**Hand-over note: visit to a public catering purchasing office**

The office buys for canteens, hospital restaurants and care-home dining rooms. These are short of serving staff, who spend their shifts walking. They want a self-driving tray delivery robot that takes meals from the counter to the tables and brings dishes back. It will be a framework tender for 2,000 a year. Offers above €9,000 each are rejected, and the lowest compliant price wins.

What they need:

- Three levels, 10 kg on each. Every level takes their standard canteen tray, 430 × 330 mm, with 160 mm of free height over the two lower ones. The top level lies 650 to 850 mm up, for seated guests.
- Whatever the dishes stand on lifts out for washing.
- At most 600 mm long, 550 mm wide and 1,500 mm high; it turns within a 700 mm circle. At most 50 kg, so that two people can lift it.
- 1.2 m/s on the level, ramps of 5 degrees, door sills of 8 mm.
- Fully loaded on a level floor, it stops from full speed within 0.7 m, also when the power fails. It stands still on a ramp without power, and never drives down a step.
- A stop control for hand or foot that takes 200 N. No single stuck contact may keep the drives alive.
- 12 hours on a charge; recharged by cable within 5 hours.
- A touchscreen, all of it between 950 and 1,450 mm up.
- The structure takes a 100 N shove at the top from any side, and a 150 N hand on the edge of the top level.
- Indoor use up to 30 °C, IP20. A spilt drink must not reach the electrics.
- The rooms are rearranged weekly, so nothing may be laid in the floor. Markers on the ceiling are allowed.
- The sites' own caretakers replace the battery with hand tools.

The designer's answer:

### What the dining room asks of the machine

I allow 40 kg for the robot and 30 kg for the meals. The drive is sized for 80 kg, which leaves room for a fourth tray. On 5 degrees, at 0.5 m/s² and with 2 % rolling drag, 80 kg needs 68 + 40 + 16 = 124 N. That is 62 N a wheel, or 4.3 N m at a 70 mm radius.

### Three choices that shape the layout

| Question | Chosen | Rejected, and why |
|---|---|---|
| How do the drive wheels keep their grip? | Each shares a rocking arm with a front castor | A wheel on its own spring carries the same load, full or empty. With 220 N on the pair, the loaded ramp needs a friction of 74 / 220 = 0.34 |
| What carries the trays? | An upright on each side, joined by an arch | One rear mast takes 150 N × 0.45 m = 68 N m from a hand on the front edge. Two uprights take about 22 N m each |
| Which motor? | Servo motors inside the wheels | A gearmotor beside the arm has 45 mm before it meets the battery |

Two driven wheels on the middle axle turn the robot on the spot. The farthest corner of the contact strip round the skirt sweeps a 661 mm circle.

### Meals that press the tyres down

The arm's pivot lies 90 mm behind the front castor's tread and 72 mm ahead of the axle. The tyre therefore takes 90 / 162 of the pivot's load. Of 294 N of meals, 215 N reaches the pivots and 120 N the tyres. I estimate 220 N on the tyres empty and 340 N full, so the ramp then needs a friction of 74 / 340 = 0.22.

The arm swings 5 degrees up and 4 down between stops. A soft spring adds to the tyre's load. The tyre runs 48 mm outboard of the arm: 170 N × 48 mm = 8 N m twists the pivot, so a 10 mm pin runs through two 6 mm cheeks.

| Each wheel | Needed | Given |
|---|---|---|
| Torque | 4.3 N m | 5 N m rated, 12 peak |
| Speed | 164 rpm for 1.2 m/s | 164 rpm |
| Holding on the ramp, 70 kg | 30 N | 57 N from the 4 N m brake |

The wheel's own two ball bearings carry it. A split clamp grips its axle.

### Stopping before the step

The brakes close by spring when power fails. Together they give 114 N, or 1.6 m/s² at 70 kg: 0.44 m from full speed, and 0.56 m with a 0.1 s delay. Two range finders look down at the floor 0.90 m ahead of the front castors. On a wet floor, at a friction of 0.2, the tyres hold 68 N and the stop takes 0.86 m, so an aim of 0.65 m would be 0.21 m short. The finders look down by only 10 degrees, and sit 156.5 mm up to see under the front cover's edge; whether they see a low step at this angle, and tell it from the top of a ramp, has to be tested. For mopped floors the touchscreen is to get a setting, not in the model yet, that holds the robot to 1 m/s, from which it stops in 0.51 + 0.10 = 0.61 m; the staff must choose it. To stop there from 1.2 m/s in 0.7 m, the tyres must carry 87 / 0.2 = 435 N instead of 340 N, so the arms' pivots have to move toward the axle. Down a ramp the brakes alone would need over 0.9 m, so the controller keeps to 0.6 m/s there. Backing is limited to 0.25 m/s, watched by two floor sensors. These look 44 mm behind the rear castors' tread, but the stop takes 25 + 19 = 44 mm, and 57 mm on a wet floor: they must look farther back, or the robot must back more slowly.

The stop button sits at the rear, 82 mm up, within reach of a foot. It opens two relays in series, each fed through its own contact, so one stuck contact leaves the drives dead.

A contact strip with 20 mm of give runs round the skirt's foot, 22 to 46 mm up; without it nothing would feel a leg that the sensors miss. It has two break circuits, one in the feed of each relay. A shoe reaches the stop button over it.

A lidar scans through a slot across the front; depth cameras cover what lies above and below it. A ceiling camera reads markers, so nothing is laid in the floor.

### Trays between two channels

The uprights stand 404 mm apart, wide enough for the canteen tray. Each is an 88 × 29 mm channel with 5 mm walls. It is about fifteen times softer across the robot than along it (45,000 against 700,000 mm⁴), so the arch must hold both tops square, and ribs are welded round its corners.

The trays are 3 mm aluminium with 18 mm side lips. A 150 N hand on the front edge gives 150 × 274 / 590 = 70 MPa at the supports. Silicone mats lie loose in the trays.

### Spills and heat

The deck drips into gutters, and four spouts lead the water to the floor. A gasketed lid closes the opening over the battery. In the head, a fan cools the processor.

### What 2,000 a year pays for

The price ceiling speaks against special motors and stamping dies. At this volume moulds for the large covers pay; stamping dies for the small brackets don't.

| Pieces | Material | Process | What it asks of the shape |
|---|---|---|---|
| Skirt, covers, deck, lid, head shells | PC-ABS | Injection moulding | Even walls, mostly 2.5 to 3 mm; drafted sides |
| Uprights | Aluminium 6063-T6 | Extrusion, milling | Grooves for the covers' hooks run full length |
| Feet, pivot forks, spring housings, tray supports | Aluminium A380 | Die casting | Draft; one foot serves both sides |
| Posts; swing arms | Aluminium 6061-T6 | Sawing; milling | Plain bar; flat profile |
| Trays, upper plate, head frame | Aluminium 5052-H32 | Laser, bends where needed | Constant sheet |
| Chassis | Steel S235, 5 mm | Laser, powder coat | Flat; its weight lies low |
| Arch beam, ribs, neck, brackets, cradle | Steel S235 | Laser, bending, zinc | Few bends |
| Axle clamps | Steel S355, 8 mm | Laser, zinc | Flat |
| Pivot pins, spring seats | Stainless 303 | Turning | Round |
| Mats; gaskets | Silicone; foam | Die cutting | Flat |

Wheel motors, castors, battery, driver, sensors, contact strip, touchscreen and processor are bought.

### Cables out of sight

Each motor cable leaves through the hollow axle in a slack loop, because the arm moves. Power climbs inside the left upright and data inside the right one, over the arch's beam and along the neck.

### Building and mending it

Dowels, posts and drive modules go on the chassis first, then castors, rear controls, upper plate, feet, battery and electronics. The skirt is lowered over them and the contact strip glued round it, followed by covers and deck. The uprights slide onto their feet; arch, head, side covers, service lid and trays follow.

To change the battery, the caretaker takes off the lowest tray (four screws), because the 74 mm pack cannot pass the 65 mm gap. Eight screws then free the lid, which slides out under the tray supports, and four more free the battery's strap.

### Check against the brief

| Target | Verdict |
|---|---|
| 600 × 550 × 1,500 mm; 700 mm circle | Met: 576 × 543 × 1,320 mm; 661 mm |
| 50 kg | Met: about 40 kg |
| Canteen tray, 160 mm free | Met: 388 × 488 mm floor; 179 mm under the supports |
| Top level; washing | Met: 730 mm; mats lift out |
| 10 kg a level | To be tested |
| 1.2 m/s, 5 degrees | Speed not shown: 164 rpm leaves nothing for a worn tyre or a low battery, so a faster motor has to be worked out. Ramp met dry, 4.3 of 5 N m; missed wet, 68 N of grip against 74 N, until the tyres carry more |
| 8 mm sills | To be tested: I estimate a needed friction of 0.43 forward over 10 mm, and more than 0.57 when backing over 8 mm from rest |
| Stop in 0.7 m; hold on ramp | Met on dry floor: 0.56 m; 114 N against 60 N. On a wet floor missed from 1.2 m/s: the stop is too long, 0.86 m; the 1 m/s setting would bring it to 0.61 m, but gives up that speed |
| Steps | To be tested: 0.90 - 0.56 = 0.34 m of margin on a dry floor, 0.90 - 0.86 = 0.04 m on a wet one. Missed when backing: no margin |
| Stop control, 200 N | Panel's bend 51 MPa; its fixings to be tested |
| Single stuck contact | Met by the circuit |
| 12 hours | To be tested: 605 Wh allows 50 W, and electronics with brakes take at least 32 W while driving. Rolling loaded at 1.2 m/s adds 16 W, and the losses in motors and converters take more than the 2 W left, so driving without a break misses it: the office must name the share of driving, or the pack must grow |
| Charge in 5 hours | To be tested: 24 Ah / 7 A = 3.4 h, plus the taper |
| Screen height | Met: 1,051 to 1,317 mm with its glass |
| 100 N shove | Missed: tips at about 44 N. Uprights about 25 MPa; whole structure to be tested |
| 150 N hand | Tray met: 70 MPa, plus about 12 from the meals, against a yield of 193; supports to be tested |
| 30 °C, IP20, spills | To be tested; I estimate 66 °C at the processor's heat sink |
| No floor tracks; battery by hand tools | Met |
| €9,000 | Not costed; served by bought wheel motors, the shared foot, and laser-cut brackets instead of stampings |

What I don't accept:

- Backing over even a 5 mm sill from rest needs a friction of about 0.57; higher sills need a run. For the 8 mm sills, larger castors or more load on the tyres must be worked out.

- With the brakes on, a firm push on the screen, about 24 N, lifts the front castors. At the top of the head, a push of about 44 N from the front starts to tip the empty robot (392 N × 0.147 m / 1.31 m). A broader footing, a lower head and ballast must raise this from every side, but at 50 kg, with the top 100 mm lower and these castors swivelling inside 600 mm less the strip's 25 mm at each end, they reach only about 490 N × 0.175 m / 1.21 m = 71 N. Before release the office must therefore say whether a 100 N shove may tip the robot or the limits may grow; the 700 mm circle and the 0.7 m stop have to be worked out with it.
- The only stop button is low at the rear, so a stop within reach of a standing person's hand is missed. A second one on the arch, beside the head, must open both relays, each through its own contact. The arch's top is a snapped cover there, over the beam's ribs and the cables, so a seat on the beam that takes the 200 N has to be worked out.
- The contact strip stops the robot in time only when it creeps. From more than about 0.14 m/s the robot uses up 20 mm of give (14 mm in the 0.1 s delay, 6 mm braking) and pushes on, so the speed it may keep near people has to be tested. While something still presses the strip, the relays stay open and the robot can't back away: it has to be switched off and rolled back with the release button held.

The model that follows has neither the broader footing nor the second button yet. Both hold up its release, and so do the motors' speed, the speed near people, the load on the tyres and the backing.

design.py (build123d, millimetres) builds the pieces and their assembly, and ends with product, the parts list, where each made piece names the folder of its shop programs. Its other words: bodies: what moves as one, the first standing still; joins: how the copies of a body hold; joints: a tree, each at 0 in the pose drawn; stops: copies that meet at the end of a range; rolls: how it runs on the floor; springs: their two ends; cables: drawn only; order: each copy with the way it comes from, and how far; show: about six seconds of the product at work; along: threaded on before the wire is fixed; carries: the load of its use; yearly: how many are made in a year; spec: the ratings, loads, sizes and flows of such a product; drives: what moves each axis; tools: tool points with their payload. Part 1 of 5:

FILE: design.py
"""Restaurant tray delivery robot. The front faces -y, the robot's left is +x, and the origin lies under the middle of the drive axle."""
import math
from bisect import bisect
from functools import cache
from itertools import accumulate

from build123d import *


def sin(degrees):
    return math.sin(math.radians(degrees))


def cos(degrees):
    return math.cos(math.radians(degrees))


def tan(degrees):
    return math.tan(math.radians(degrees))


LENGTH, WIDTH = 526, 493
SIDES = (1, -1)  # left, right
WALL, GAP, DRAFT = 3, 0.3, 1  # moulded covers: wall, seam between two of them, draft
SHUT_OFF = 3  # lean of the edges along which a mould's halves shut on each other
GATE_STUB, GATE_RELIEF_L, LID_GATE_Y, HEAD_GATE_Y = 0.6, 14, 23, -20  # where a gate lies in a seam, the piece that it faces leaves room for its stub
CLEAR = {3: 3.4, 4: 4.5, 5: 5.5, 6: 6.6}  # clearance holes, ISO 273 medium
PILOT = 2.3  # for 2.9 mm thread-forming screws
DOWEL, DOWEL_L, FOOT_DOWEL_L, DOWEL_GRIP = 4, 10, 16, 6  # ISO 2338 m6, pressed into a reamed hole
DOWEL_HOLE, FOOT_DOWEL_HOLE, DOWEL_SLOT = 4.1, 4.2, 2  # in the piece that is set on them
HOOK_W, HOOK_T, BARB, HOOK_L, HOOK_NOSE = 12, 1.6, 0.9, 14, 3.5  # snap hooks: 0.9 % strain, 5 N on and 11 N off each

# Base covers
SKIRT_Z, SEAM_Z, SLOT_TOP, HUMP_Z, DECK_Z = 21, 134, 153, 209, 230
FLARE = 12.5  # the skirt's edge stands so far outside the deck's
BASE_X, BASE_Y = WIDTH / 2 - FLARE, LENGTH / 2 - FLARE
BOW_R, CORNER_R = 600, 80
UPPER_LEAN, LOWER_LEAN = 1.5, 2
BAND_R = 22  # the chamfer band runs round the skirt and over a hump on each side: (y, z) of its two edges
BAND_TOP = [(-198, 104), (-148, HUMP_Z - 2), (-53, HUMP_Z - 2), (2, SEAM_Z - 2)]
BAND_FOOT = [(-190, 84), (-141, 185), (-68, 185), (-9, 111)]
SEAM = [(-186, SEAM_Z, 0), (-149, HUMP_Z, BAND_R), (-52, HUMP_Z, 0), (3, SEAM_Z, BAND_R)]
LEDGE_W, LEDGE_FROM, LUG_W, LUG_L = 5, 190, 20, 24  # the skirt's ledges, front and rear, and their lugs
REAR_JOINT_Y = 97  # seam between side cover and rear cover, which one mould cannot form
RETURN_W, RETURN_T = 3.5, 2.5  # flange inside each end of the rear cover; the gate lies under it, clear of the skirt
HATCH_X, HATCH_Y, HATCH_R, DAM_T = 190, 195, 30, 2  # opening under the deck, and the dam round it
GUTTER_ENDS, GUTTER_T, GUTTER_PAD = (-56, 104), 2.5, 8  # gutters under the deck's seam, front and rear, and the pads of their screws
BRIDGE = [(104, 0), (90, 9)]  # the front gutter's floor rises over the depth camera: (x, rise)
DRAINS, DRAIN_BORE, DRAIN_HOLE = [(sx * 211, sy * 158) for sy in (-1, 1) for sx in SIDES], 11, 18  # spouts that lead a spill past the electrics to the floor
PILLAR_H, STUD = 55, 6  # standoffs
SKIRT_PILLARS = [(sx * x, y) for x, y in ((188, -206), (160, 219)) for sx in SIDES]  # beside the castors
COVER_PILLARS = [(sx * x, sy * y) for sy in (-1, 1) for x, y in ((110, 215), (208, 135)) for sx in SIDES]
DRIP_H, DRIP_T = 4, 2  # drip edge under the deck's rim
SERVICE_W, SERVICE_L, SERVICE_Y, SERVICE_CORNER = 312, 258, 43, 34  # opening over the battery, its plug, the fuses and the preload bolts
LID_LAP, LID_RIB, LID_GASKET_W, LID_GASKET_T, LID_SQUEEZE = 17, 8, 6, 3, 1  # its flush lid lies under the lowest tray
LID_SCREWS = [(i * (SERVICE_W / 2 + (7 if j else 11)), SERVICE_Y + j * (SERVICE_L / 2 + (7 if i else 11))) for j in (-1, 0, 1) for i in (-1, 0, 1) if i or j]
DECK_PILLARS = [(sx * (SERVICE_W / 2 - 10), SERVICE_Y + sy * (SERVICE_L / 2 - 10)) for sy in (-1, 1) for sx in SIDES]
COLLAR_H, COLLAR_L, COLLAR_W = 12, 160, 42  # the deck flares up round each upright
NOTCH_Y, NOTCH_Z, NOTCH_TILT, NOTCH_DEPTH, BROW = -240.5, 215, 20, 16, 3  # recess of the depth window
NOTCH_FLOOR = [(42, -11, 6), (58, 24, 6)]
NOTCH_MOUTH = [(52, -20, 9), (84, 24, 9)]
WINDOW_W, WINDOW_H, WINDOW_T, WINDOW_LAND = 72, 20, 1.5, 2.5
SHROUD_T, SHROUD_WALL = 2, [(40, -150), (222, -170)]  # it slides in between the skirt's humps
LIDAR_WELL, LIDAR_WELL_H = (84, 74, 8, 0, -199), 3  # the slot's floor is sunk round the lidar: width, length, radius, x, y
STRIP_W, STRIP_H, STRIP_DEPTH, STRIP_FLOOR = 244, 10, 24, 2  # rear light
STRIP_SCREWS = [(s * 80, 232) for s in SIDES]
RECESS_W, RECESS_H, RECESS_Z, RECESS_T, RECESS_RIM_Y = 94, 42, 82, 2, 254.5
FLAP_W, FLAP_H, FLAP_X, FLAP_T = 38, 34, -98, 1.2
PORT_W, PORT_H, PORT_Z, FLAP_BEAD = 34, 25, 84.5, 0.6  # opening behind the flap
TETHER_D, TETHER_Z, TETHER_SLIDE, PULL_TAB = 3, 68.3, 7, (14, 3, 7)  # the flap's tether, and its tab: width, thickness, how far it stands out
PANEL_Y, PANEL_T, PANEL_PILLAR_H = 226, 2, 30  # steel panel behind the recess; the stop button stands 6 proud of the skirt, more than its stroke
SOCKET_Y, SOCKET_TAB = 233, 40  # its tab brings the charging socket close behind the flap
XLR_HOLE, XLR_SCREWS = 24, [(-9.5, 12), (9.5, -12)]  # XLR, D-size cut-out
PANEL_PILLARS = [(s * 62, 184) for s in SIDES]
BUMPER_T, BUMPER_Z, BUMPER_NOSE = 25, (22, 46), 5  # contact strip round the skirt's foot: 20 mm of give on a 5 mm back
BUMPER_WIRE_X, BUMPER_WIRE_Z, BUMPER_WIRE_HOLE = 14, 34, 5  # its cable passes the skirt here, to the stop button's contacts
POWER_BUTTON_X = -31
RELEASE_X = -POWER_BUTTON_X  # frees the brakes of the switched-off robot for as long as it is held

# Chassis
CHASSIS_Z, CHASSIS_T = 70, 5  # thickness
FLOOR_Z = CHASSIS_Z + CHASSIS_T
POST_X, POST_Y, POST_W, POST_L, POST_H, POST_PITCH, POST_THREAD = 217, 98, 20, 35, 78, 18, 18
SHELF_Z, SHELF_T = FLOOR_Z + POST_H, 6  # upper frame plate, which roofs the lidar slot
SHELF_TOP = SHELF_Z + SHELF_T
POSTS = [(sx * POST_X, sy * POST_Y) for sx in SIDES for sy in (-1, 1)]
POST_SCREWS = [(x, y + k * POST_PITCH / 2) for x, y in POSTS for k in (-1, 1)]
GROMMETS, GROMMET_HOLE, GROMMET_BORE = [(160, -138), (-160, -138), (-82, 165)], 30, 27  # wide enough for the plugs
DRIVE_BAYS = [(44, 76, 74), (70, 70, 115)]  # window over each spring housing, for its bolt and for its screws: width, length, y

# Drive and suspension
# 80 kg on 5 degrees at 0.5 m/s2 asks 62 N and 4.3 N m of each wheel; 164 rpm gives 1.2 m/s.
# Each arm is a rocker between its drive wheel and a front castor, so the tyres take their share of the payload: together 220 N empty, and 340 N with 30 kg.
# The castors keep 185 N empty, and stay down under 24 N on the screen. The spring, 0.9 N/mm, adds 12 N to each tyre; the bolt trims it.
# With 30 kg, the ramp takes a friction of 0.22, and the castors take 0.43 over a 10 mm sill; backward, 0.57 over 5 mm. At 0.25 m/s it crosses 10 mm both ways at 0.4.
# On 5 degrees that load pulls with 61 N, and at a friction of 0.3 the locked tyres still hold 107 N. There the controller keeps to 0.6 m/s, from which it stops in 0.35 m.
WHEEL_D, WHEEL_W, WHEEL_X, AXLE_Z = 140, 44, 190, 70  # 5.5 inch hub servo
RIM_D, POLES_D, STATOR_D, STATOR_W, STATOR_SLOTS = 118, 103, 102, 22, 27
AXLE_D, AXLE_FLATS, AXLE_BORE = 15, 13, 8
BEARING_D, BEARING_W, BEARING_RACE, BEARING_AT = 32, 9, 20.4, 16  # 6002-2RS
ENCODER_D, ENCODER_Z, ENCODER_RING = 60, 7, (46, 38, 5)
BRAKE_D, BRAKE_BORE, BRAKE_H, LINING_T = 70, 40, 12, 3.8  # spring-applied brake in the hub, 4 N m
ARM_X, ARM_W, PIVOT_Y, PIVOT_Z, PIN_D, BUSH_D, BOSS_R = 142, 24, -72, 87, 10, 12, 11  # the pivot lies between the axle and the front castor
BUMP, DROOP = 5, -4  # degrees: the wheel stands 10.5 mm above, or 8.5 mm below, the line of the castors
CASTOR_Y, CASTOR_D, CASTOR_W, CASTOR_H, CASTOR_TRAIL = 182, 65, 24, 85, 20  # in front on the arms, behind on the spring housings
CASTOR_HEAD, CASTOR_HEAD_H, CASTOR_T, CASTOR_HUB, CASTOR_AXLE = 42, 5, 2.5, 28, 8
STEM_D, STEM_L, STEM_HOLE = 10, 30, 10.5  # M10
CASTORS = [(sx * ARM_X, sy * CASTOR_Y) for sy in (-1, 1) for sx in SIDES]
FRONT_CASTOR_HOLE, REAR_CASTOR_HOLE = 86, 52  # in the chassis; a front castor's wheel rises into it
CLAMP_L, CLAMP_PITCH, CLAMP_T, CLAMP_GAP, CLAMP_THREAD = 48, 32, 8, 0.5, 12  # two M5 at 3 N m: 145 MPa in the clamp
SPRING_Z, SPRING_Y, SPRING_D, SPRING_WIRE, SPRING_L, SPRING_FREE, SPRING_COILS = 76, 56, 20, 1.6, 52, 69, 12  # it stands on the arm's tail
ARM_TOP, ARM_KNEE, ARM_END = 100, 12, 82
HORN_Y, HORN_Z = (72, 102), (89.5, 113.5)  # it swings between the two stops
SEAT_T, SEAT_SPIGOT, SEAT_DIMPLE = 4, 5, 1.5
STOP_Y, BUFFER_H, PAD_H = 94, 8, 3  # bump and droop stops
HOUSING_Y, HOUSING_TOP, HOUSING_IN, HOUSING_WALL, HOUSING_BACK = (20, 128), 140, 16.6, 4, 3.5  # 3.4 clear of the horn on each side
TAIL_Y, TAIL_W, TAIL_T, TAIL_RIB = 78, 70, 4.5, 28
CUP_R, CUP_TOP = 25.5, CASTOR_H + TAIL_T  # the tail ends in a cup over the rear castor's head
HOUSING_WINDOW = (70, 18, 7, 77, 112)  # length, height, radius, y, z
HOUSING_BOSS_D, HOUSING_BOSS_H = 17, 4  # for the preload bolt's thread
HOUSING_SCREWS = [(s * 27, y) for y in (88, 140) for s in SIDES]
FORK_Y, FORK_T, FORK_IN, FORK_OUT = (-122, -82), 7, 13.1, 19.6  # pivot fork: its flange and its cheeks
FORK_BRIDGE, FORK_ROOT = 4, 2.5  # the flange between the cheeks, and the fillet at their outer roots
FORK_SCREWS, FORK_DOWELS = [(s * 27, y) for y in (-114, -90) for s in SIDES], [(s * 27, -102) for s in SIDES]
PIN_GRIP, PIN_HEAD, PIN_GROOVE = 2 * FORK_OUT, 14, 8  # groove for a DIN 6799 8 clip

# Supply, boards and sensors in the base
BATTERY_W, BATTERY_L, BATTERY_H, BATTERY_Y = 170, 166, 74, 17  # 7S8P of 18650 cells
CRADLE_T, CRADLE_W, CRADLE_LIP, STRAP_W, STRAP_PAD_T, STRAP_SQUEEZE = 1.5, 140, 20, 40, 6, 2
STRAP_SCREWS = [(s * 98, BATTERY_Y + k * 11) for s in SIDES for k in (-1, 1)]
BAY_W, BAY_L, BAY_EARS = 180, 180, (218, 48)  # window over the battery and its strap
LIDAR_Y, LIDAR_Z, LIDAR_W, LIDAR_H, TURRET_D, TURRET_H, LIDAR_PITCH = -195, 100, 56, 33, 50, 18, 40
BRACKET_T = 2  # sensor brackets
LIDAR_SCREWS = [(s * 50, LIDAR_Y + k * 18) for s in SIDES for k in (-1, 1)]
LIDAR_DOWELS = [(s * 50, LIDAR_Y) for s in SIDES]
DEPTH_W, DEPTH_H, DEPTH_PITCH, DEPTH_Y, DEPTH_Z = 80, 20, 50, -234, 212.5  # depth camera; it looks level, and sees the floor from 0.4 m ahead
DEPTH_SCREWS, DEPTH_DOWELS = [(s * 14, -197) for s in SIDES], [(s * 27, -197) for s in SIDES]
RANGE_X, RANGE_Y, RANGE_Z, RANGE_TILT, RANGE_SPLAY = 130, -182, 156.5, 10, 8  # they see the floor 0.9 m ahead of the front castors, past the front cover's edge
RANGE_W, RANGE_H, RANGE_T, RANGE_HOLES = 35, 21, 13, [(s * 10, 7) for s in SIDES]
RANGE_FEET = [Pos(s * RANGE_X, RANGE_Y) * Rot(0, 0, s * RANGE_SPLAY) for s in SIDES]
RANGE_FOOT_W, RANGE_SCREWS = 30, [(s * 8, 23) for s in SIDES]
RANGE_NOTCH = [(14, -60), (14, -4, 2), (19.5, -4, 2), (19.5, 16, 2)]  # in the upper plate, for the beam and the finder
# Two floor sensors look straight down, outside the rear castors and 44 mm behind their tread; it backs at 0.25 m/s, from which it stops in 30 mm.
CLIFF_X, CLIFF_Y, CLIFF_TURN, CLIFF_W, CLIFF_H, CLIFF_PITCH, CLIFF_EAR = 188, 206, 30, 30, 13, 37, 1.5
CLIFFS = [Pos(s * CLIFF_X, CLIFF_Y) * Rot(0, 0, 180 - s * CLIFF_TURN) for s in SIDES]
DRIVER_W, DRIVER_L, DRIVER_H, DRIVER_Y, DRIVER_FOOT = 150, 97, 31, -132, 3
DRIVER_HOLES = [(s * 70, k * 35) for s in SIDES for k in (-1, 1)]
DRIVER_SOCKETS, BRAKE_SOCKET_X = (-12, 14), -45  # y of the motors' sockets, and of those for supply and CAN; x of the brakes'
CLIP_X, CLIP_PILLAR_H, CLIP_BORE, CLIP_T, CLIP_REACH = 98, 10, 6, 1.2, 11  # P-clips on the motor cables
CLIP_SCREWS = [(s * CLIP_X, DRIVER_Y + DRIVER_SOCKETS[0] - CLIP_REACH) for s in SIDES]
BOARD_T, SPACER_H, BOARD_MARGIN = 1.6, 8, 5
POWER_W, POWER_L, POWER_AT = 170, 100, (20, 162)
CONTROL_W, CONTROL_L, CONTROL_AT = 64, 90, (-155, -20)
POWER_SOCKETS = {"battery": (62, -41), "drive": (20, -41), "brakes": (-12, -43), "head": (-28, -42), "control": (-56.75, -43), "charger": (50, 42), "stop": (-22.5, 43), "release": (-40, 43), "switch": (-60, 42)}
CONTROL_SOCKETS = {"supply": (10.25, 38), "light": (-15, 38), "head": (-25, 12), "drive": (25, -16), "lidar": (0, -37), "left floor": (15, -37), "right floor": (-15, -37),
                   "left range": (25, -2), "right range": (-25, -19)}
LIGHT_SOCKET, MIC_SOCKET, PLUG_H = (-104, 222), (24, 14), 9

# Uprights and arch, in a frame that leans back with them
LEAN, LEAN_Y = 8, -37
LEANING = Pos(0, LEAN_Y, 0) * Rot(-LEAN, 0, 0)
UPRIGHT_X, UPRIGHT_D, UPRIGHT_WALL, UPRIGHT_FROM, UPRIGHT_TO = 202, 88, 5, 205, 1015
UPRIGHT_OUT, UPRIGHT_BACK, CHANNEL = BASE_X - WALL, UPRIGHT_X + UPRIGHT_WALL, UPRIGHT_D / 2 - UPRIGHT_WALL
BEVEL_X, BEVEL_Y, GROOVE_W, GROOVE_D = 5, 4, 5, 1.5
STATIONS = (279, 398, 457, 495, 606, 636, 709, 814)  # heights above the floor
SLOT_W, SLOT_H, STATION_HOLES = 24, 6, [(-14.5, -7), (14.5, -7), (0, 8)]
FOOT_HOLES = [(s * 23, z) for z in (218, 365) for s in (-1, 1)]
BEAM_HOLES = [(-23, 983), (23, 983), (0, 963)]
FRONT_SCREW_X, FRONT_SCREW_Z = 213, 255
FOOT_T, FOOT_WEB, FOOT_RIM, FOOT_FLANGE, FOOT_BAR_Z, TONGUE_W, TONGUE_TOP = 20, 4, 4, 7, 188, 60, 380  # walls and tongue
FOOT_RIB, FOOT_RIB_RUN, FOOT_POCKET_R = 3, 22, 2  # diagonal ribs, against twisting
SIDE_TOP, SIDE_HOOKS, SIDE_FILLET = 1046, (310, 430, 570, 710, 850, 1000), 18
LAP_L, LAP_T, LAP_PLAY = 8, 1.4, 2.5  # the side cover laps over the arch top; the play takes up 2 mm of scatter and 0.7 of warming
ARCH_TOP = 1123
ARCH = [(BASE_X, UPRIGHT_TO - 10, 0), (BASE_X, 1063, 25), (125, ARCH_TOP, 20)]
PORTAL = [(UPRIGHT_X, UPRIGHT_TO - 20, 0), (UPRIGHT_X, 1036, 12), (132, 1051, 25), (92, 1030, 25)]
ARCH_HOOK_X, LEG_RELIEF = (-198, -168, 168, 198), 9
ARCH_GATE_X, ARCH_GATE_W = 8, 6  # each half's gate lies in the seam, and faces a relief in the other half that takes its stub
ARCH_HOLE_X, ARCH_HOLE_D = 104, 6  # in its underside; they let air in to the head
BEAM_T, BEAM_W, BEAM_TOP, BEAM_FROM, BEAM_FLANGE_W, BEAM_FLANGE_H = 3, 60, 1062, 950, 330, 30
BEAM_FACE = BEAM_W / 2 + 2 * BEAM_T
RIB_Y, RIB_DEPTH, RIB_END = 12, 17, 135  # ribs that are welded round the beam's corners
ARCH_SCREWS = [(s * 55, 1080) for s in SIDES]
CRADLE = [(84, 1027, 40), (122, ARCH_TOP, 2)]  # white plate that the head leans on
CHIN = [(128, 1018, 40), (170, ARCH_TOP + 12, 2)]
CHIN_FACE = [(84, 1028, 40), (125, ARCH_TOP + 10, 2)]
CRADLE_SEAT = -56  # where the cradle's screws bear
CRADLE_GAP, NECK_SLOT = 1, 3  # the neck is set in the beam's slots to leave this gap behind the head
BULGE, BULGE_FACE, BULGE_H = [(112, 1015), (160, ARCH_TOP + 10)], [(86, 1020), (128, ARCH_TOP + 8)], 3  # the middle of the arch's back stands out between two creases
PLATE, PLATE_T, PLATE_R = [(72, 1044, 12), (88, 1110, 8)], 1.5, 1  # panel that is sunk in it, and the radius at the step round it
MAGNET_D, MAGNET_H = 8, 4  # each lies flat on a countersunk M4 head

# Trays
TRAY_W, TRAY_L, TRAY_T, TRAY_R, MAT_T = 400, 500, 3, 60, 2
SIDE_LIP_L, SIDE_LIP_H, END_LIP_L, END_LIP_H, LIP_R = 350, 18, 258, 11, 4
SUPPORT_W, SUPPORT_REACH, SUPPORT_UP, SUPPORT_DOWN, SUPPORT_T, SUPPORT_PAD = 64, 45, 16, 14, 4, 7
SUPPORT_SCREW_X, SUPPORT_PITCH = 25, 42
TRAY_HOLE_Y = (-18, 24, 66)  # two of the three are used, to keep a tray over the base
TRAY_SLOT = 4  # the left row is slotted crosswise: the uprights may stand 2 mm nearer or further apart
TRAYS = [(STATIONS[0], 0), (STATIONS[3], 1), (STATIONS[6], 1)]  # station, and the first hole that is used

# Head, in a frame on its face: y up along it, z out of it
HEAD_TILT, HEAD_Y, HEAD_Z = 15, 24, 1184
HEAD = Pos(0, HEAD_Y, HEAD_Z) * Rot(90 - HEAD_TILT, 0, 0)
HEAD_W, HEAD_H, HEAD_D, HEAD_R, HEAD_WALL = 184, 281, 62, 40, 2.5
CROWN, CROWN_R = 13, 30  # toward the back, the top rises by so much and its corners tighten
GLASS_T, GLASS_INSET = 1.5, 3.2
TAPE_T, TAPE_MARGIN = 0.5, 0.5  # foam tape holds the glass and lets the housing grow under it; it stays back from each edge
SCREEN_W, SCREEN_H, SCREEN_R, SCREEN_Y, LCD_W, LCD_H, LCD_T = 136, 217, 5, -10, 143, 229, 5  # 10.1 inch panel
FACE_CAMERA, FACE_DOTS = (34, 120), [(-47, 120), (8, 120)]
GRILLE_L, GRILLE_W, GRILLE_Y, GRILLE_Z, GRILLE_T = 70, 36, 45, -34, 1.5
PINHOLE, DIMPLE = (-71, -34), (-54, -34)
CHIN_WINDOW_W, CHIN_WINDOW_H, CHIN_WINDOW_Z = 104, 26, -34
CHIN_CAMERA_AT, CHIN_TILT = (-132, -38), 30  # it looks 45 degrees ahead of plumb, past the top tray's edge to the floor
FRAME_Z, FRAME_T, FRAME_W, FRAME_Y = -16, 4, 170, (-91, 100)
FRAME_BACK = FRAME_Z - FRAME_T
FRAME_SCREWS = [(s * 79, y) for y in (-85, 92) for s in SIDES]
MAIN_W, MAIN_L, MAIN_Y = 120, 80, -50  # processor board
# Its fan holds the sink 20 K over the head's air, and that air stands 16 K over the room: 61 C at 25. Air also passes the arch's holes, the neck's opening and the grilles.
SINK_H, FAN_W, FAN_T, FAN_PITCH, FAN_BORE, FAN_HUB = 12, 40, 10, 32, 37.4, 21
RIBBON_X, RIBBON_W = 77, 22  # the display's flat cable comes round the frame's edge
SPEAKER_L, SPEAKER_H, SPEAKER_T, SPEAKER_X, SPEAKER_PITCH = 50, 30, 18, 75, 60
NECK_T, NECK_W, NECK_Y, NECK_ARM, NECK_TOP, NECK_TOE = 4, 78, 124, 8, 50, -28
NECK_FEET = [(s * 24, y) for y in (-21, -8) for s in SIDES]
NECK_SCREWS = [(s * 24, y) for y in (26, 43) for s in SIDES]
BACK_T, BACK_BEVEL, BACK_BLEND, SPINE_D = 6, 5, 1.5, 155
SPINE_ROOT, SPINE_BACK = [(70, -75, 8), (70, 60, 8)], [(25, -65, 6), (25, 90, 6)]
HUMP_ROOT, HUMP_BACK, HUMP_Y = [(74, 30, 8), (74, 122, 8)], [(30, 1226, 6), (30, 1280, 6)], 218
SPINE_FLAT, HUMP_FLAT, FACET = 19, 22, 42  # half the width of each one's back, and the angle of the facets beside it
BACK_LIP, BACK_LIP_T = 4, 1.6  # the back's lip centres it in the housing
BACK_SCREWS, BACK_WELLS, BACK_SLOT = [(x, 1146) for x in (32, 0, -32)], (15, 11, 15), 2  # the slots take up the scatter of the neck's bends
SKY_Y, SKY_SHELF_Z, SKY_W, SKY_H, SKY_PITCH, SKY_LENS = 160, 1253.6, 32, 22, 24, 12  # ceiling camera
SKY_TILT = 3  # it lies parallel to the hump's roof
SKY_ARM_T = 3  # its arm also presses the microphones' gasket against that roof
SKY = Pos(0, SKY_Y, SKY_SHELF_Z + SKY_H) * Rot(-SKY_TILT, 0, 0) * Pos(0, 0, -SKY_H)
SKY_GLASS, LAMP_RING, LAMP_HOLE, LAMP_ANGLES = 36, 27, 6, (0, 45, 135, 180, 225, 315)  # infrared lamps round its lens light the ceiling's markers
SKY_SCREWS = [(s * 12, 59) for s in SIDES]
MIC_BOARD_D, MIC_RING, MIC_COUNT, MIC_PORT, MIC_GASKET_T = 72, 54, 6, 2, 5  # the gasket is of soft PU foam, 10 kPa at 25 %
GASKET_BORE, GASKET_HOLE, GASKET_WEB, GASKET_LOBE = 42, 7, 2.5, 14


UP, DOWN = (Align.CENTER, Align.CENTER, Align.MIN), (Align.CENTER, Align.CENTER, Align.MAX)


def outline(corners, plane=Plane.XY, inset=0):
    """A sketch from anticlockwise corners (u, v, radius), its edges moved in by inset."""
    points, edges, ends = [Vector(c[0], c[1]) for c in corners], [], []
    for k, corner in enumerate(corners):
        come, go = (points[k] - points[k - 1]).normalized(), (points[(k + 1) % len(points)] - points[k]).normalized()
        turn = math.atan2(come.cross(go).Z, come.dot(go))
        tip = points[k] + Vector(0, 0, 1).cross(come + go) * (inset / (1 + come.dot(go)))
        radius = max(corner[2] - math.copysign(1, turn) * inset, 0.5) if corner[2:] and corner[2] else 0
        leg = radius * math.tan(abs(turn) / 2)
        ends.append((tip - come * leg, tip + go * leg, come))
    for (start, end, way), (following, _, _) in zip(ends, ends[1:] + ends[:1]):
        edges += [Edge.make_tangent_arc(start, way, end)] if (end - start).length > 1e-6 else []
        edges += [Edge.make_line(end, following)] if (following - end).length > 1e-6 else []
    face = Face(Wire(edges))
    return plane * (face if face.normal_at().Z > 0 else -face)


def sections(corners, plane, *levels):
    """One outline at several levels (height over the plane, inset), for a drafted loft."""
    return [outline(corners, plane.offset(height), inset) for height, inset in levels]


def mirrored(half):
    """The corners of a symmetric outline from those of its right half, listed upward."""
    return [*half, *[(-c[0], *c[1:]) for c in reversed(half)]]


def rectangle(w, h, radius=0, u=0, v=0):
    return [(u + i * w / 2, v + j * h / 2, radius) for i, j in ((1, -1), (1, 1), (-1, 1), (-1, -1))]


def bent(line, t, plane):
    """The section of sheet t thick that is bent along a middle line, with inside radii of t."""
    points, left, right = [Vector(p) for p in line], [], []
    ways = [(b - a).normalized() for a, b in zip(points, points[1:])]
    for point, come, go in zip(points, ways[:1] + ways, ways + ways[-1:]):
        aside, turn = Vector(0, 0, 1).cross(come + go) * (t / 2 / (1 + come.dot(go))), round(come.cross(go).Z, 6)
        inner, outer = (t, 2 * t) if turn > 0 else (2 * t, t) if turn < 0 else (0, 0)
        left.append(((point + aside).X, (point + aside).Y, inner))
        right.append(((point - aside).X, (point - aside).Y, outer))
    return outline(right + left[::-1], plane)


def creases(part, angle=50):
    """The inside corners of a piece that are sharper than angle."""
    sides, found = {}, ShapeList()
    for face in part.faces():
        for edge in face.edges():
            sides.setdefault(edge, []).append(face.normal_at(edge @ 0.5))
    for edge, ways in sides.items():
        if ways[0].get_angle(ways[-1]) > angle and part.solid().is_inside(edge @ 0.5 + (ways[0] - ways[-1]) * 0.05):
            found.append(edge)
    return found


def facing(point, way, across=None):
    """A place whose z axis points along way."""
    return Location(Plane(point, x_dir=across, z_dir=way))


def point_of(place, *local):
    return tuple((place * Pos(*local)).position)


def in_plan(places, points):
    """(x, y) of points that are given about each of several places."""
    return [point_of(place, x, y, 0)[:2] for place in places for x, y in points]


def leaning(y, z):
    """(y, z) of a point that is given in the uprights' frame."""
    return point_of(LEANING, 0, y, z)[1:]


def upright_y(z, across=0):
    """y of a line along the upright, at a height above the floor."""
    return LEAN_Y + z * tan(LEAN) + across / cos(LEAN)


def board_holes(w, l, x=0, y=0):
    """One in each corner; a long board has two more in the middle."""
    return [(x + i * (w / 2 - BOARD_MARGIN), y + j * (l / 2 - BOARD_MARGIN)) for j in (-1, 1) for i in ((-1, 0, 1) if w > 120 else (-1, 1))]


@cache
def hook(length=HOOK_L, root=1, skew=0):
    """A snap hook: its arm rises along z behind x = 0, leaning to +y by skew, and its barb points to +x. The barb's back slopes at 45 degrees, so that a pull frees it."""
    def cut(z, back, front):
        return outline(rectangle(front + back, HOOK_W - 2 * z * tan(DRAFT), u=(front - back) / 2, v=z * tan(skew)), Plane.XY.offset(z))
    with BuildPart() as part:
        loft([cut(-root, HOOK_T, 0), cut(length, HOOK_T - 0.2, 0), cut(length + BARB, HOOK_T - 0.22, BARB), cut(length + BARB + 0.5, HOOK_T - 0.23, BARB - 0.02),
              cut(length + BARB + HOOK_NOSE, HOOK_T - 0.3, -0.3)], ruled=True)
    return part.part


@cache
def cup(depth, d=9.5):
    """A screw well that hangs from z = 0, with its floor at -depth: the boss, and the room for the head."""
    with BuildPart() as boss:
        Cone(d / 2 + 1.8, d / 2 + 1.8 + (depth + WALL) * tan(DRAFT), depth + WALL, align=DOWN)
    with BuildPart() as room:
        Cone(d / 2, d / 2 + depth * tan(DRAFT), depth, align=DOWN)
    return boss.part, room.part


# ---------------------------------------------------------------- base covers
CORNER_X = BASE_X - CORNER_R
BOW_ANGLE = math.degrees(math.asin(CORNER_X / (BOW_R - CORNER_R)))
CORNER_Y = BASE_Y - BOW_R + (BOW_R - CORNER_R) * cos(BOW_ANGLE)
NOTCH = Plane((0, NOTCH_Y, NOTCH_Z), x_dir=(1, 0, 0), z_dir=(0, -cos(NOTCH_TILT), sin(NOTCH_TILT)))
REAR = Plane((0, 0, 0), x_dir=(-1, 0, 0), z_dir=(0, 1, 0))  # as seen from behind
DECK_UNDER, PILLAR_TOP = DECK_Z - WALL, SHELF_TOP + PILLAR_H
GUTTER_Z, WELL_Z, LEDGE_Z = PILLAR_TOP + GUTTER_T, PILLAR_TOP + WALL, DECK_UNDER - LID_GASKET_T + LID_SQUEEZE


def upper_out(z):
    return (DECK_Z - z) * tan(UPPER_LEAN)


def lower_out(z):
    return FLARE - (z - SKIRT_Z) * tan(LOWER_LEAN)


def plan(out, z=0):
    """The base from above, grown by out: straight sides, bowed ends, round corners."""
    r = CORNER_R + out
    with BuildSketch(Plane.XY.offset(z)) as sketch:
        with BuildLine():
            for s in (1, -1):
                side, bow = (CORNER_X + r, CORNER_Y), (CORNER_X + r * sin(BOW_ANGLE), CORNER_Y + r * cos(BOW_ANGLE))
                Line((s * side[0], -s * side[1]), (s * side[0], s * side[1]))
                RadiusArc((s * side[0], s * side[1]), (s * bow[0], s * bow[1]), -r)
                RadiusArc((s * bow[0], s * bow[1]), (-s * bow[0], s * bow[1]), -(BOW_R + out))
                RadiusArc((-s * bow[0], s * bow[1]), (-s * side[0], s * side[1]), -r)
        make_face()
    return sketch.sketch.face()


@cache
def girth():
    """Points of the plan's left half from front to rear, each with its outward direction."""
    bow = [(Vector(BOW_R * sin(a), BOW_R - BASE_Y - BOW_R * cos(a)), Vector(sin(a), -cos(a))) for a in (BOW_ANGLE * k / 10 for k in range(10))]
    corner = [(Vector(CORNER_X + CORNER_R * sin(a), -CORNER_Y - CORNER_R * cos(a)), Vector(sin(a), -cos(a))) for a in (BOW_ANGLE + (90 - BOW_ANGLE) * k / 12 for k in range(12))]
    side = [(Vector(BASE_X, CORNER_Y * (k / 20 - 1)), Vector(1, 0)) for k in range(41)]
    return bow + corner + side + [(Vector(p.X, -p.Y), Vector(n.X, -n.Y)) for p, n in reversed(bow + corner)]


def band_height(path):
    """The height of an edge of the chamfer band, by y."""
    with BuildLine() as line:
        FilletPolyline((-BASE_Y - 1, path[0][1]), *path, (BASE_Y + 1, path[-1][1]), radius=BAND_R)
    spots = sorted((p.X, p.Y) for edge in line.edges() for p in edge.positions([k / 20 for k in range(21)]))

    def height(y):
        (y0, z0), (y1, z1) = spots[(k := bisect(spots, (y,))) - 1], spots[k]
        return z0 + (z1 - z0) * (y - y0) / (y1 - y0)
    return height


@cache
def skirt_body(wall):
    """The skirt's skin, lofted from its edge through both edges of the band; with a wall, the room inside it."""
    run = [0, *accumulate((b[0] - a[0]).length for a, b in zip(girth(), girth()[1:]))]
    rings = []
    for height, out in ((lambda y: SKIRT_Z - wall, lower_out), (band_height(BAND_FOOT), lower_out), (band_height(BAND_TOP), upper_out), (lambda y: DECK_Z + wall, upper_out)):
        left = [p + n * (out(height(p.Y)) - wall) + Vector(0, 0, height(p.Y)) for p, n in girth()]
        right = [Vector(-p.X, p.Y, p.Z) for p in reversed(left)]
        rings.append(Wire([Edge.make_spline(half, [Vector(s, 0, 0), Vector(-s, 0, 0)], parameters=run, scale=False) for half, s in ((left, 1), (right, -1))]))
    return Solid.make_loft(rings, ruled=True)


def below_seam(grown=0):
    """Side view of all that lies under the skirt's rim."""
    return outline([(-LENGTH, -WIDTH), (LENGTH, -WIDTH), (LENGTH, SEAM_Z), *reversed(SEAM), (-LENGTH, SEAM_Z)], Plane.YZ, -grown)


def recess_corners():
    return rectangle(RECESS_W, RECESS_H, 7, v=RECESS_Z)


def flap_corners():
    return rectangle(FLAP_W, FLAP_H, 4, -FLAP_X, RECESS_Z)


def port_corners():
    return rectangle(PORT_W, PORT_H, 3, -FLAP_X, PORT_Z)


def skirt_layer(near, far):
    """What lies between two depths under the skirt's lower face."""
    with BuildPart() as layer:
        loft([plan(lower_out(z) - near, z) for z in (SKIRT_Z, SEAM_Z)], ruled=True)
        loft([plan(lower_out(z) - far, z) for z in (SKIRT_Z - 1, SEAM_Z + 1)], ruled=True, mode=Mode.SUBTRACT)
    return layer.part


def in_skirt(corners, inset, near, far):
    """An outline, as seen from behind, between two depths under the skirt's face."""
    with BuildPart() as patch:
        extrude(outline(corners, REAR, inset), amount=LENGTH)
        add(skirt_layer(near, far), mode=Mode.INTERSECT)
    return patch.part


def on_skirt(z):
    """A place on the skirt's face, in the flap's middle line, that looks to the rear."""
    return facing((FLAP_X, BASE_Y - BOW_R + math.sqrt((BOW_R + lower_out(z)) ** 2 - FLAP_X ** 2), z), (0, 1, 0), (1, 0, 0))


def skirt_lugs(grown=0):
    """The lugs for the skirt's and the light's screws, from above."""
    with BuildSketch() as lugs:
        with Locations(*SKIRT_PILLARS, *STRIP_SCREWS):
            RectangleRounded(LUG_W + 2 * grown, LUG_L + 2 * grown, 4 + grown)
        with Locations(*[(x, y + math.copysign(LUG_L / 2, y)) for x, y in SKIRT_PILLARS + STRIP_SCREWS]):
            Rectangle(LUG_W + 2 * grown, LUG_L)
    return lugs.sketch


def make_skirt():
    """With covers and trays off, it lifts away past the upper plate."""
    with BuildPart() as skirt:
        add(skirt_body(0))
        add(skirt_body(WALL), mode=Mode.SUBTRACT)
        extrude(below_seam(), amount=WIDTH, both=True, mode=Mode.INTERSECT)
        with BuildSketch(Plane.XY.offset(SEAM_Z)):  # ledges, whose lugs rest on the pillars
            Rectangle(WIDTH, LENGTH)
            add(plan(-LEDGE_W), mode=Mode.SUBTRACT)
            add(skirt_lugs())
            add(plan(upper_out(SEAM_Z) - WALL / 2), mode=Mode.INTERSECT)
            Rectangle(WIDTH, 2 * LEDGE_FROM, mode=Mode.SUBTRACT)
        extrude(amount=-WALL)
        with Locations(*[(x, y, SEAM_Z - 1) for x, y in STRIP_SCREWS]):
            Cone(3.1, 3.3, 10, align=DOWN)
            Hole(PILOT / 2, 12)
        with Locations(*[(x, y, SEAM_Z - 1) for x, y in SKIRT_PILLARS]):
            Cone(4.2, 4.4, SEAM_Z - 1 - FLOOR_Z - PILLAR_H, align=DOWN)
            Hole(CLEAR[4] / 2, 2 * WALL)
        for opening in (recess_corners(), port_corners()):
            extrude(outline(opening, REAR.offset(PANEL_Y)), amount=LENGTH / 4, mode=Mode.SUBTRACT)
        add(in_skirt(flap_corners(), 0, -1, FLAP_T), mode=Mode.SUBTRACT)
        with Locations(on_skirt(TETHER_Z)):
            Hole(TETHER_D / 2 + 0.1, 2 * WALL)
        with Locations(facing((BUMPER_WIRE_X, LENGTH / 2, BUMPER_WIRE_Z), (0, 1, 0))):
            Hole(BUMPER_WIRE_HOLE / 2, 2 * WALL)
    return skirt.part


def make_contact_strip():
    """Glued round the skirt's foot, where it is the first to touch a leg."""
    low, high = BUMPER_Z
    with BuildPart() as strip:
        loft([plan(FLARE + BUMPER_T - inset, z) for z, inset in ((low, BUMPER_NOSE), (low + BUMPER_NOSE, 0), (high - BUMPER_NOSE, 0), (high, BUMPER_NOSE))], ruled=True)
        add(skirt_body(0), mode=Mode.SUBTRACT)
    return strip.part


def upper_body(wall, bottom, top):
    with BuildPart() as body:
        loft([plan(upper_out(z) - wall, z) for z in (bottom, top)], ruled=True)
    return body.part


def hatch_corners():
    """The opening between the gutters; it runs out to both sides at the uprights."""
    front, rear = GUTTER_ENDS
    return mirrored([(HATCH_X, -HATCH_Y, HATCH_R), (HATCH_X, front, 4), (WIDTH, front), (WIDTH, rear), (HATCH_X, rear, 4), (HATCH_X, HATCH_Y, HATCH_R)])


def under_gutter(depth, bridge):
    """All that lies deeper than depth under a gutter's floor."""
    with BuildPart() as room:
        extrude(outline(mirrored([(WIDTH, -WIDTH), (WIDTH, GUTTER_Z), *[(x, GUTTER_Z + rise, 4) for x, rise in bridge]]), Plane.XZ, depth), amount=LENGTH, both=True)
    return room.part


def cover_ring(bottom, pillars, bridge=(), pocket=None):
    """The wall above the skirt, with the gutter under the deck's seam. The deck lies on the gutter's dam, and the screws stand on pads, above the water."""
    with BuildPart() as room:
        add(upper_body(WALL, bottom - 1, DECK_UNDER - GUTTER_T))
        if pocket:
            add(pocket, mode=Mode.SUBTRACT)
            fillet(room.edges(Select.NEW).filter_by_position(Axis.Z, bottom, DECK_UNDER - WALL), DAM_T)
        add(under_gutter(GUTTER_T, bridge), mode=Mode.INTERSECT)
        fillet(room.edges().filter_by_position(Axis.Z, PILLAR_TOP - 1, DECK_Z), GUTTER_T / 2)
    with BuildPart() as inside:
        loft([plan(-WALL, PILLAR_TOP - 1), plan(GAP - WALL, DECK_Z + 1)], ruled=True)
    with BuildPart() as gutter:
        add(inside.part)
        loft(sections(hatch_corners(), Plane.XY, (PILLAR_TOP - 2, -DAM_T - 0.45), (DECK_Z + 2, -DAM_T - 0.1)), ruled=True, mode=Mode.SUBTRACT)
        fillet([edge for edge in gutter.edges(Select.NEW) if abs((edge % 0.5).Z) > 0.9], DAM_T)
        add(under_gutter(0, bridge), mode=Mode.SUBTRACT)
        fillet(gutter.edges(Select.NEW), GUTTER_T / 2)
        add(inside.part.split(Plane.XY.offset(DECK_UNDER)))  # room for the deck, over the dam
        with Locations(*[(x, y, PILLAR_TOP) for x, y in pillars]):
            Cone(4.7, 4.5, GUTTER_PAD, align=UP, mode=Mode.SUBTRACT)
    with BuildPart() as hatch:
        loft(sections(hatch_corners(), Plane.XY, (PILLAR_TOP - 2, 0), (DECK_Z, -0.25)), ruled=True)
        add(inside.part, mode=Mode.INTERSECT)
    with BuildPart() as ring:
        add(upper_body(0, bottom, DECK_Z))
        for hollow in (room, gutter, hatch):
            add(hollow.part, mode=Mode.SUBTRACT)
        with Locations(*[(x, y, PILLAR_TOP) for x, y in pillars]):
            Hole(CLEAR[4] / 2, GUTTER_PAD + 1)
    return ring.part


@cache
def spout(wall):
    """A drain from the gutter's floor down into the upper plate: with no wall, its bore."""
    top, end = (GUTTER_Z - 1, SHELF_Z + 2) if wall else (GUTTER_Z + 1, SHELF_Z + 1)
    with BuildPart() as tube:
        with Locations((0, 0, end)):
            Cone(*[DRAIN_BORE / 2 + wall - (GUTTER_Z - z) * tan(DRAFT) for z in (end, top)], top - end, align=UP)
    return tube.part


def notch_body(grown):
    """The recess of the depth window."""
    with BuildPart() as body:
        loft([outline(mirrored(NOTCH_FLOOR), NOTCH.offset(-grown), -grown / 2), outline(mirrored(NOTCH_MOUTH), NOTCH.offset(NOTCH_DEPTH - grown), -grown / 2)], ruled=True)
        extrude(outline(mirrored(NOTCH_MOUTH), NOTCH.offset(NOTCH_DEPTH - grown), -grown / 2), amount=NOTCH_DEPTH)
    return body.part


def behind_front_cover():
    """Side view of what the front cover leaves to the side covers."""
    edge = -UPRIGHT_D / 2 - GAP
    return outline([(upright_y(0, edge), 0), (LENGTH, 0), (LENGTH, WIDTH), (upright_y(WIDTH, edge), WIDTH)], Plane.YZ)


def window_corners(w, h):
    return rectangle(w, h, h / 2)


def window_seat(w, h, plane, reach=WALL, way=None, behind=WALL + 1):
    """A rebate for a window, and the opening behind it, both along the way of the slide that forms them."""
    way = Vector(way or plane.z_dir)
    floor, slant = plane.offset(-WINDOW_T), WINDOW_T * tan(way.get_angle(plane.z_dir))
    with BuildPart() as seat:
        extrude(outline(rectangle(w, h + slant, h / 2, v=slant / 2), floor, -0.2), amount=WINDOW_T + reach, dir=way)
        extrude(outline(window_corners(w, h), floor, WINDOW_LAND), amount=behind - WINDOW_T, dir=-way)
    return seat.part


def make_front_cover():
    with BuildPart() as pocket:
        add(notch_body(WALL))
        add(upper_body(1, SLOT_TOP, DECK_Z + BROW), mode=Mode.INTERSECT)
        extrude(pocket.faces().sort_by(Axis.Z)[-1], amount=-BROW - WALL - 2)  # fills in under the brow
    with BuildPart() as cover:
        add(cover_ring(SLOT_TOP, COVER_PILLARS[:4], BRIDGE, pocket.part))
        extrude(behind_front_cover(), amount=WIDTH, both=True, mode=Mode.SUBTRACT)
        extrude(below_seam(GAP), amount=WIDTH, both=True, mode=Mode.SUBTRACT)
        add(pocket.part)
        brow = pocket.faces().sort_by(Axis.Z)[-1].edges().sort_by(Axis.Y)[-1]  # a cove along its foot
        y, z = brow.center().Y, GUTTER_Z + BRIDGE[-1][1]
        extrude(outline([(y - 1, z - 1), (y + WALL, z), (y, z, GUTTER_T / 2), (y, z + WALL)], Plane.YZ), amount=brow.length / 2 - 1, both=True)
        add(notch_body(0), mode=Mode.SUBTRACT)
        add(window_seat(WINDOW_W, WINDOW_H, NOTCH, 0.5, (0, -1, 0)), mode=Mode.SUBTRACT)
        with Locations(*DRAINS[:2]):
            add(spout(2))
            add(spout(0), mode=Mode.SUBTRACT)
    return cover.part


def rear_joint_y(z):
    """The rear cover's ends lean, because its mould shuts along them."""
    return REAR_JOINT_Y + (z - SEAM_Z) * tan(SHUT_OFF)


def before_rear_cover():
    return outline([(-LENGTH, 0), (rear_joint_y(0), 0), (rear_joint_y(WIDTH), WIDTH), (-LENGTH, WIDTH)], Plane.YZ)


def strip_notch():
    half, height = STRIP_W / 2 + GAP, STRIP_H + GAP
    return outline(mirrored([(half + (height + 1) * tan(SHUT_OFF), SEAM_Z - 1, 0), (half, SEAM_Z + height, 1)]), REAR)


def make_rear_cover():
    with BuildPart() as flanges:
        add(upper_body(WALL / 2, SEAM_Z + GAP, PILLAR_TOP))
        add(upper_body(WALL + RETURN_W, SEAM_Z, DECK_Z), mode=Mode.SUBTRACT)
        extrude(Pos(0, RETURN_T) * before_rear_cover(), amount=WIDTH, both=True, mode=Mode.INTERSECT)
    with BuildPart() as cover:
        add(cover_ring(SEAM_Z + GAP, COVER_PILLARS[4:]))
        add(flanges.part)
        extrude(before_rear_cover(), amount=WIDTH, both=True, mode=Mode.SUBTRACT)
        extrude(strip_notch(), amount=LENGTH, mode=Mode.SUBTRACT)
        with Locations(*DRAINS[2:]):
            add(spout(2))
            add(spout(0), mode=Mode.SUBTRACT)
    return cover.part


def collar_body(side, wall):
    """The flare round an upright's foot; with a wall, the room under it."""
    x = UPRIGHT_OUT - 2
    with BuildPart() as body:
        loft([outline(rectangle(w, l, r, side * (x - w / 2 - back), upright_y(z)), Plane.XY.offset(z - wall), wall / 3)
              for w, l, r, back, z in ((COLLAR_W + 3, COLLAR_L + 16, 16, 0, DECK_Z - 1), (COLLAR_W - 9, UPRIGHT_D + 26, 10, 1, DECK_Z + 4), (COLLAR_W - 15, UPRIGHT_D + 8, 5, 2, DECK_Z + COLLAR_H))], ruled=True)
    return body.part


def service_corners():
    """The service opening; the corners that it leaves take the deck's screws."""
    x, y = SERVICE_W / 2, SERVICE_L / 2
    return mirrored([(u, SERVICE_Y + v, 6) for u, v in ((x - SERVICE_CORNER, -y), (x, SERVICE_CORNER - y), (x, y - SERVICE_CORNER), (x - SERVICE_CORNER, y))])


def lid_corners(lap=LID_LAP, y=SERVICE_Y):
    return rectangle(SERVICE_W + 2 * lap, SERVICE_L + 2 * lap, 2 + lap, v=y)


def drip_edge():
    """Hangs from the deck's rim into both gutters."""
    rim, taper = -WALL - GAP, DRIP_H * tan(DRAFT)
    with BuildPart() as edge:
        loft([plan(rim - taper - 0.2, DECK_UNDER - DRIP_H), plan(rim - 0.2, DECK_UNDER + 1)], ruled=True)
        loft([plan(rim - DRIP_T + taper, DECK_UNDER - DRIP_H - 1), plan(rim - DRIP_T, DECK_UNDER + 2)], ruled=True, mode=Mode.SUBTRACT)
        for gap in (rectangle(WIDTH, GUTTER_ENDS[1] + COLLAR_L / 2 + 24, v=(GUTTER_ENDS[1] - COLLAR_L / 2 - 16) / 2), rectangle(2 * BRIDGE[0][0] + 8, LENGTH / 2, v=-LENGTH / 2)):
            loft(sections(gap, Plane.XY, (DECK_UNDER - DRIP_H - 1, -0.2), (DECK_UNDER + 2, 0)), ruled=True, mode=Mode.SUBTRACT)
    return edge.part

def make_deck():
    boss, room = cup(LEDGE_Z - WELL_Z)
    with BuildPart() as deck:
        extrude(plan(-WALL - GAP, DECK_UNDER), amount=WALL)
        for side in SIDES:
            add(collar_body(side, 0))
            add(collar_body(side, 2.5), mode=Mode.SUBTRACT)
            extrude(outline(rectangle(2 * COLLAR_W, UPRIGHT_D + 5, 2, side * (UPRIGHT_X - 0.5 + COLLAR_W), upright_y(DECK_Z + COLLAR_H / 2))), amount=WIDTH, mode=Mode.SUBTRACT)
        extrude(outline(mirrored([(100, -BASE_Y - 10, 0), (60, NOTCH_Y + 11, 6)])), amount=WIDTH, mode=Mode.SUBTRACT)  # room for the window's recess
        add(drip_edge())
        loft(sections(lid_corners(), Plane.XY, (LEDGE_Z - WALL, -2.3), (DECK_UNDER + 1, -2.5)), ruled=True)  # sunk ledge for the lid and its gasket
        loft(sections(lid_corners(), Plane.XY, (LEDGE_Z, -0.1), (DECK_Z + 1, -0.25)), ruled=True, mode=Mode.SUBTRACT)
        extrude(outline(service_corners()), amount=DECK_Z, mode=Mode.SUBTRACT)
        relief = rectangle(2 * GATE_STUB, GATE_RELIEF_L, 0, SERVICE_W / 2 + LID_LAP, LID_GATE_Y)
        loft(sections(relief, Plane.XY, (DECK_UNDER - GATE_STUB, 0.1), (DECK_Z + 1, -0.05)), ruled=True, mode=Mode.SUBTRACT)
        with Locations(*[(x, y, LEDGE_Z) for x, y in DECK_PILLARS]):
            add(boss)
            add(room, mode=Mode.SUBTRACT)
            Hole(CLEAR[4] / 2, LEDGE_Z - PILLAR_TOP)
        with Locations(*[(x, y, LEDGE_Z - 1) for x, y in LID_SCREWS]):  # blind bosses for the inserts; the lid is drawn down on them
            Cone(4.1, 4, DECK_UNDER - LEDGE_Z + 1, align=UP)
            Cone(4, 4.1, 5, align=DOWN)
            with Locations((0, 0, DECK_UNDER - LEDGE_Z + 1)):
                Hole(4 / 2, 6)
    return deck.part


def make_service_lid():
    """A rib inside the opening centres the lid, and stiffens it between its screws."""
    with BuildPart() as lid:
        extrude(outline(lid_corners(), Plane.XY.offset(DECK_UNDER), 0.1), amount=WALL)
        loft(sections(service_corners(), Plane.XY, (DECK_UNDER - LID_RIB, 0.65), (DECK_UNDER, 0.5)), ruled=True)
        loft(sections(service_corners(), Plane.XY, (DECK_UNDER - LID_RIB, 2.15), (DECK_UNDER, 2.3)), ruled=True, mode=Mode.SUBTRACT)
        with Locations(*[(x, y, DECK_Z) for x, y in LID_SCREWS]):
            CounterSinkHole(CLEAR[3] / 2, 6.8 / 2, counter_sink_angle=90)
    return lid.part


def make_lid_gasket():
    with BuildPart() as gasket:
        with BuildSketch():
            add(outline(lid_corners(LID_GASKET_W, 0)))
            add(outline(lid_corners(0, 0)), mode=Mode.SUBTRACT)
        extrude(amount=LID_GASKET_T)
    return gasket.part


def make_depth_window():
    with BuildPart() as window:
        extrude(outline(window_corners(WINDOW_W, WINDOW_H)), amount=WINDOW_T)
    return window.part


def shroud_wall(height, inset):
    back = [(x, y + SHROUD_T) for x, y in SHROUD_WALL]
    return outline([*[(-x, y) for x, y in reversed(SHROUD_WALL)], *SHROUD_WALL, *reversed(back), *[(-x, y) for x, y in back]], Plane.XY.offset(height), inset)


def lidar_well(wall):
    """The room of the well round the lidar; with a wall, grown by it."""
    top = SEAM_Z + SHROUD_T
    with BuildPart() as well:
        loft(sections(rectangle(*LIDAR_WELL), Plane.XY, (top - LIDAR_WELL_H - wall, 1 - wall), (top, -wall)), ruled=True)
    return well.part


def make_lidar_shroud():
    """The black floor and back of the lidar slot; its wall is low enough for the well to pass over the skirt's rim."""
    with BuildPart() as shroud:
        with BuildSketch(Plane.XY.offset(SEAM_Z)):
            add(plan(-2))
            add(outline(mirrored([(SHROUD_WALL[1][0] + 0.5, -LENGTH), (SHROUD_WALL[1][0] + 0.5, SHROUD_WALL[1][1] + 3), (SHROUD_WALL[0][0], SHROUD_WALL[0][1] + 4)])), mode=Mode.INTERSECT)
            with Locations(*SKIRT_PILLARS[:2]):
                Circle(CLEAR[4] / 2, mode=Mode.SUBTRACT)
        extrude(amount=SHROUD_T)
        add(lidar_well(SHROUD_T))
        add(lidar_well(0), mode=Mode.SUBTRACT)
        fillet(creases(shroud.part), SHROUD_T / 2)
        with Locations((0, LIDAR_Y, SEAM_Z)):
            Hole(TURRET_D / 2 + 2)
        loft([shroud_wall(SEAM_Z + 1, 0.1), shroud_wall(SHELF_Z - LIDAR_WELL_H - 0.5, 0.35)], ruled=True)
        fillet([edge for edge in creases(shroud.part) if edge.length > SHROUD_T], SHROUD_T / 2)
    return shroud.part


def make_light_diffuser():
    with BuildPart() as diffuser:
        add(upper_body(0, SEAM_Z, SEAM_Z + STRIP_H))
        extrude(plan(-STRIP_DEPTH, SEAM_Z - 1), amount=2 * STRIP_H, mode=Mode.SUBTRACT)
        loft([plan(-0.6, SEAM_Z + STRIP_FLOOR), plan(-0.3, SEAM_Z + STRIP_H + 1)], ruled=True, mode=Mode.SUBTRACT)
        fillet(creases(diffuser.part), STRIP_FLOOR / 2)
        loft(sections(rectangle(STRIP_W, LENGTH / 2, v=BASE_Y), Plane.XY, (SEAM_Z - 1, 0), (SEAM_Z + STRIP_H + 1, GAP)), ruled=True, mode=Mode.INTERSECT)
        with Locations(*[(x, y, SEAM_Z) for x, y in STRIP_SCREWS]):
            Hole(CLEAR[3] / 2)
    return diffuser.part


def recess_body(wall):
    """The tub round the stop button; with a wall, the room in it."""
    depth = RECESS_RIM_Y - PANEL_Y
    with BuildPart() as body:
        loft(sections(recess_corners(), REAR, (PANEL_Y + wall, wall - RECESS_T + (depth - wall) * tan(DRAFT)), (RECESS_RIM_Y, wall - RECESS_T)), ruled=True)
        fillet(body.faces().sort_by(Axis.Y)[0].edges(), 1.5 * RECESS_T - wall)
    return body.part


def make_control_recess():
    with BuildPart() as tub:
        add(recess_body(0))
        add(recess_body(RECESS_T), mode=Mode.SUBTRACT)
        for x, d in ((0, 22.3), (POWER_BUTTON_X, 16.2), (RELEASE_X, 16.2)):  # 22 mm and 16 mm panel holes
            with Locations(facing((x, PANEL_Y, RECESS_Z), (0, 1, 0))):
                Hole(d / 2, 2 * RECESS_T)
    return tub.part


def make_charge_flap():
    """A rubber cover over the charging socket. The skirt's wall sits between its flange and its bead; pulled by its tab, it slides out on its tether and swings down."""
    width, thick, reach = PULL_TAB
    with BuildPart() as flap:
        add(in_skirt(flap_corners(), 0.2, 0, FLAP_T))
        add(in_skirt(port_corners(), 0.05, FLAP_T / 2, WALL + 1))
        add(in_skirt(port_corners(), -FLAP_BEAD, WALL + 0.1, WALL + 1.6))
        loft(sections(rectangle(width, thick, 1), Plane(on_skirt(PORT_Z + PORT_H / 2 - thick)), (-2, -0.2), (reach, 0)), ruled=True)
        with Locations(on_skirt(TETHER_Z) * Pos(0, 0, -WALL - TETHER_SLIDE)):
            Cone(TETHER_D / 2 - 0.15, TETHER_D / 2, WALL + TETHER_SLIDE - FLAP_T / 2, align=UP)
            Cone(TETHER_D / 2 - 0.5, TETHER_D / 2 + FLAP_BEAD, 4, align=DOWN)
    return flap.part


# ---------------------------------------------------------------- uprights and arch
def upright_section():
    """An open channel, in the uprights' frame; the side cover's hooks catch in its two grooves."""
    lip, face = UPRIGHT_OUT - HOOK_L, UPRIGHT_D / 2
    half = [(UPRIGHT_BACK, CHANNEL), (lip - GROOVE_W, CHANNEL), (lip - GROOVE_W, CHANNEL + GROOVE_D), (lip, CHANNEL + GROOVE_D), (lip, CHANNEL),
            (UPRIGHT_OUT - 1, CHANNEL), (UPRIGHT_OUT, CHANNEL + 0.6), (UPRIGHT_OUT, face), (UPRIGHT_X + BEVEL_X, face), (UPRIGHT_X, face - BEVEL_Y)]
    return half + [(x, -y) for x, y in reversed(half)]


def station(z):
    """A tray station on the left upright's inner face, in the uprights' frame; its x is level."""
    return LEANING.inverse() * facing((UPRIGHT_X, upright_y(z), z), (1, 0, 0), (0, 1, 0))


def make_left_upright():
    with BuildPart() as upright:
        extrude(outline(upright_section(), Plane.XY.offset(UPRIGHT_FROM)), amount=UPRIGHT_TO - UPRIGHT_FROM)
        with BuildSketch(*[Plane(station(z)) for z in STATIONS]):
            SlotOverall(SLOT_W, SLOT_H)
            with Locations(*STATION_HOLES):
                Circle(4 / 2)  # M4
        extrude(amount=UPRIGHT_WALL, mode=Mode.SUBTRACT)
        with BuildSketch(Plane.YZ.offset(UPRIGHT_X)):
            with Locations(*FOOT_HOLES, *BEAM_HOLES):
                Circle(5 / 2)  # M5
        extrude(amount=UPRIGHT_WALL, mode=Mode.SUBTRACT)
        with Locations(facing((FRONT_SCREW_X, -UPRIGHT_D / 2, FRONT_SCREW_Z), (0, -1, 0))):
            CounterSinkHole(CLEAR[4] / 2, 9 / 2, UPRIGHT_WALL, 90)
    return upright.part


def make_right_upright():
    with BuildPart() as upright:
        add(make_left_upright())
        mirror(about=Plane.YZ, mode=Mode.REPLACE)
    return upright.part


SIDE_HOOK_PLACES = [facing((UPRIGHT_OUT, s * (CHANNEL - 0.1), z), (-1, 0, 0), (0, s, 0)) for s in (-1, 1) for z in SIDE_HOOKS]


def side_slab(near, far):
    """Front view of the side cover between two depths: upright above the deck, leaning with the base below it."""
    line = [(BASE_X + upper_out(0), 0), (BASE_X, DECK_Z), (BASE_X, 2 * ARCH_TOP)]
    return outline([(x - near, z) for x, z in line] + [(x - far, z) for x, z in reversed(line)], Plane(LEANING.inverse() * Location(Plane.XZ)))


def lap_rebate():
    """The room for the arch top's tongue, behind the left side cover's end."""
    floor, end = BASE_X - LAP_T, SIDE_TOP - LAP_L - LAP_PLAY
    with BuildPart() as rebate:
        extrude(outline([(UPRIGHT_OUT - 1, end - 0.5), (floor, end), (floor, ARCH_TOP), (UPRIGHT_OUT - 1, ARCH_TOP)], Plane.XZ), amount=UPRIGHT_D, both=True)
    return rebate.part
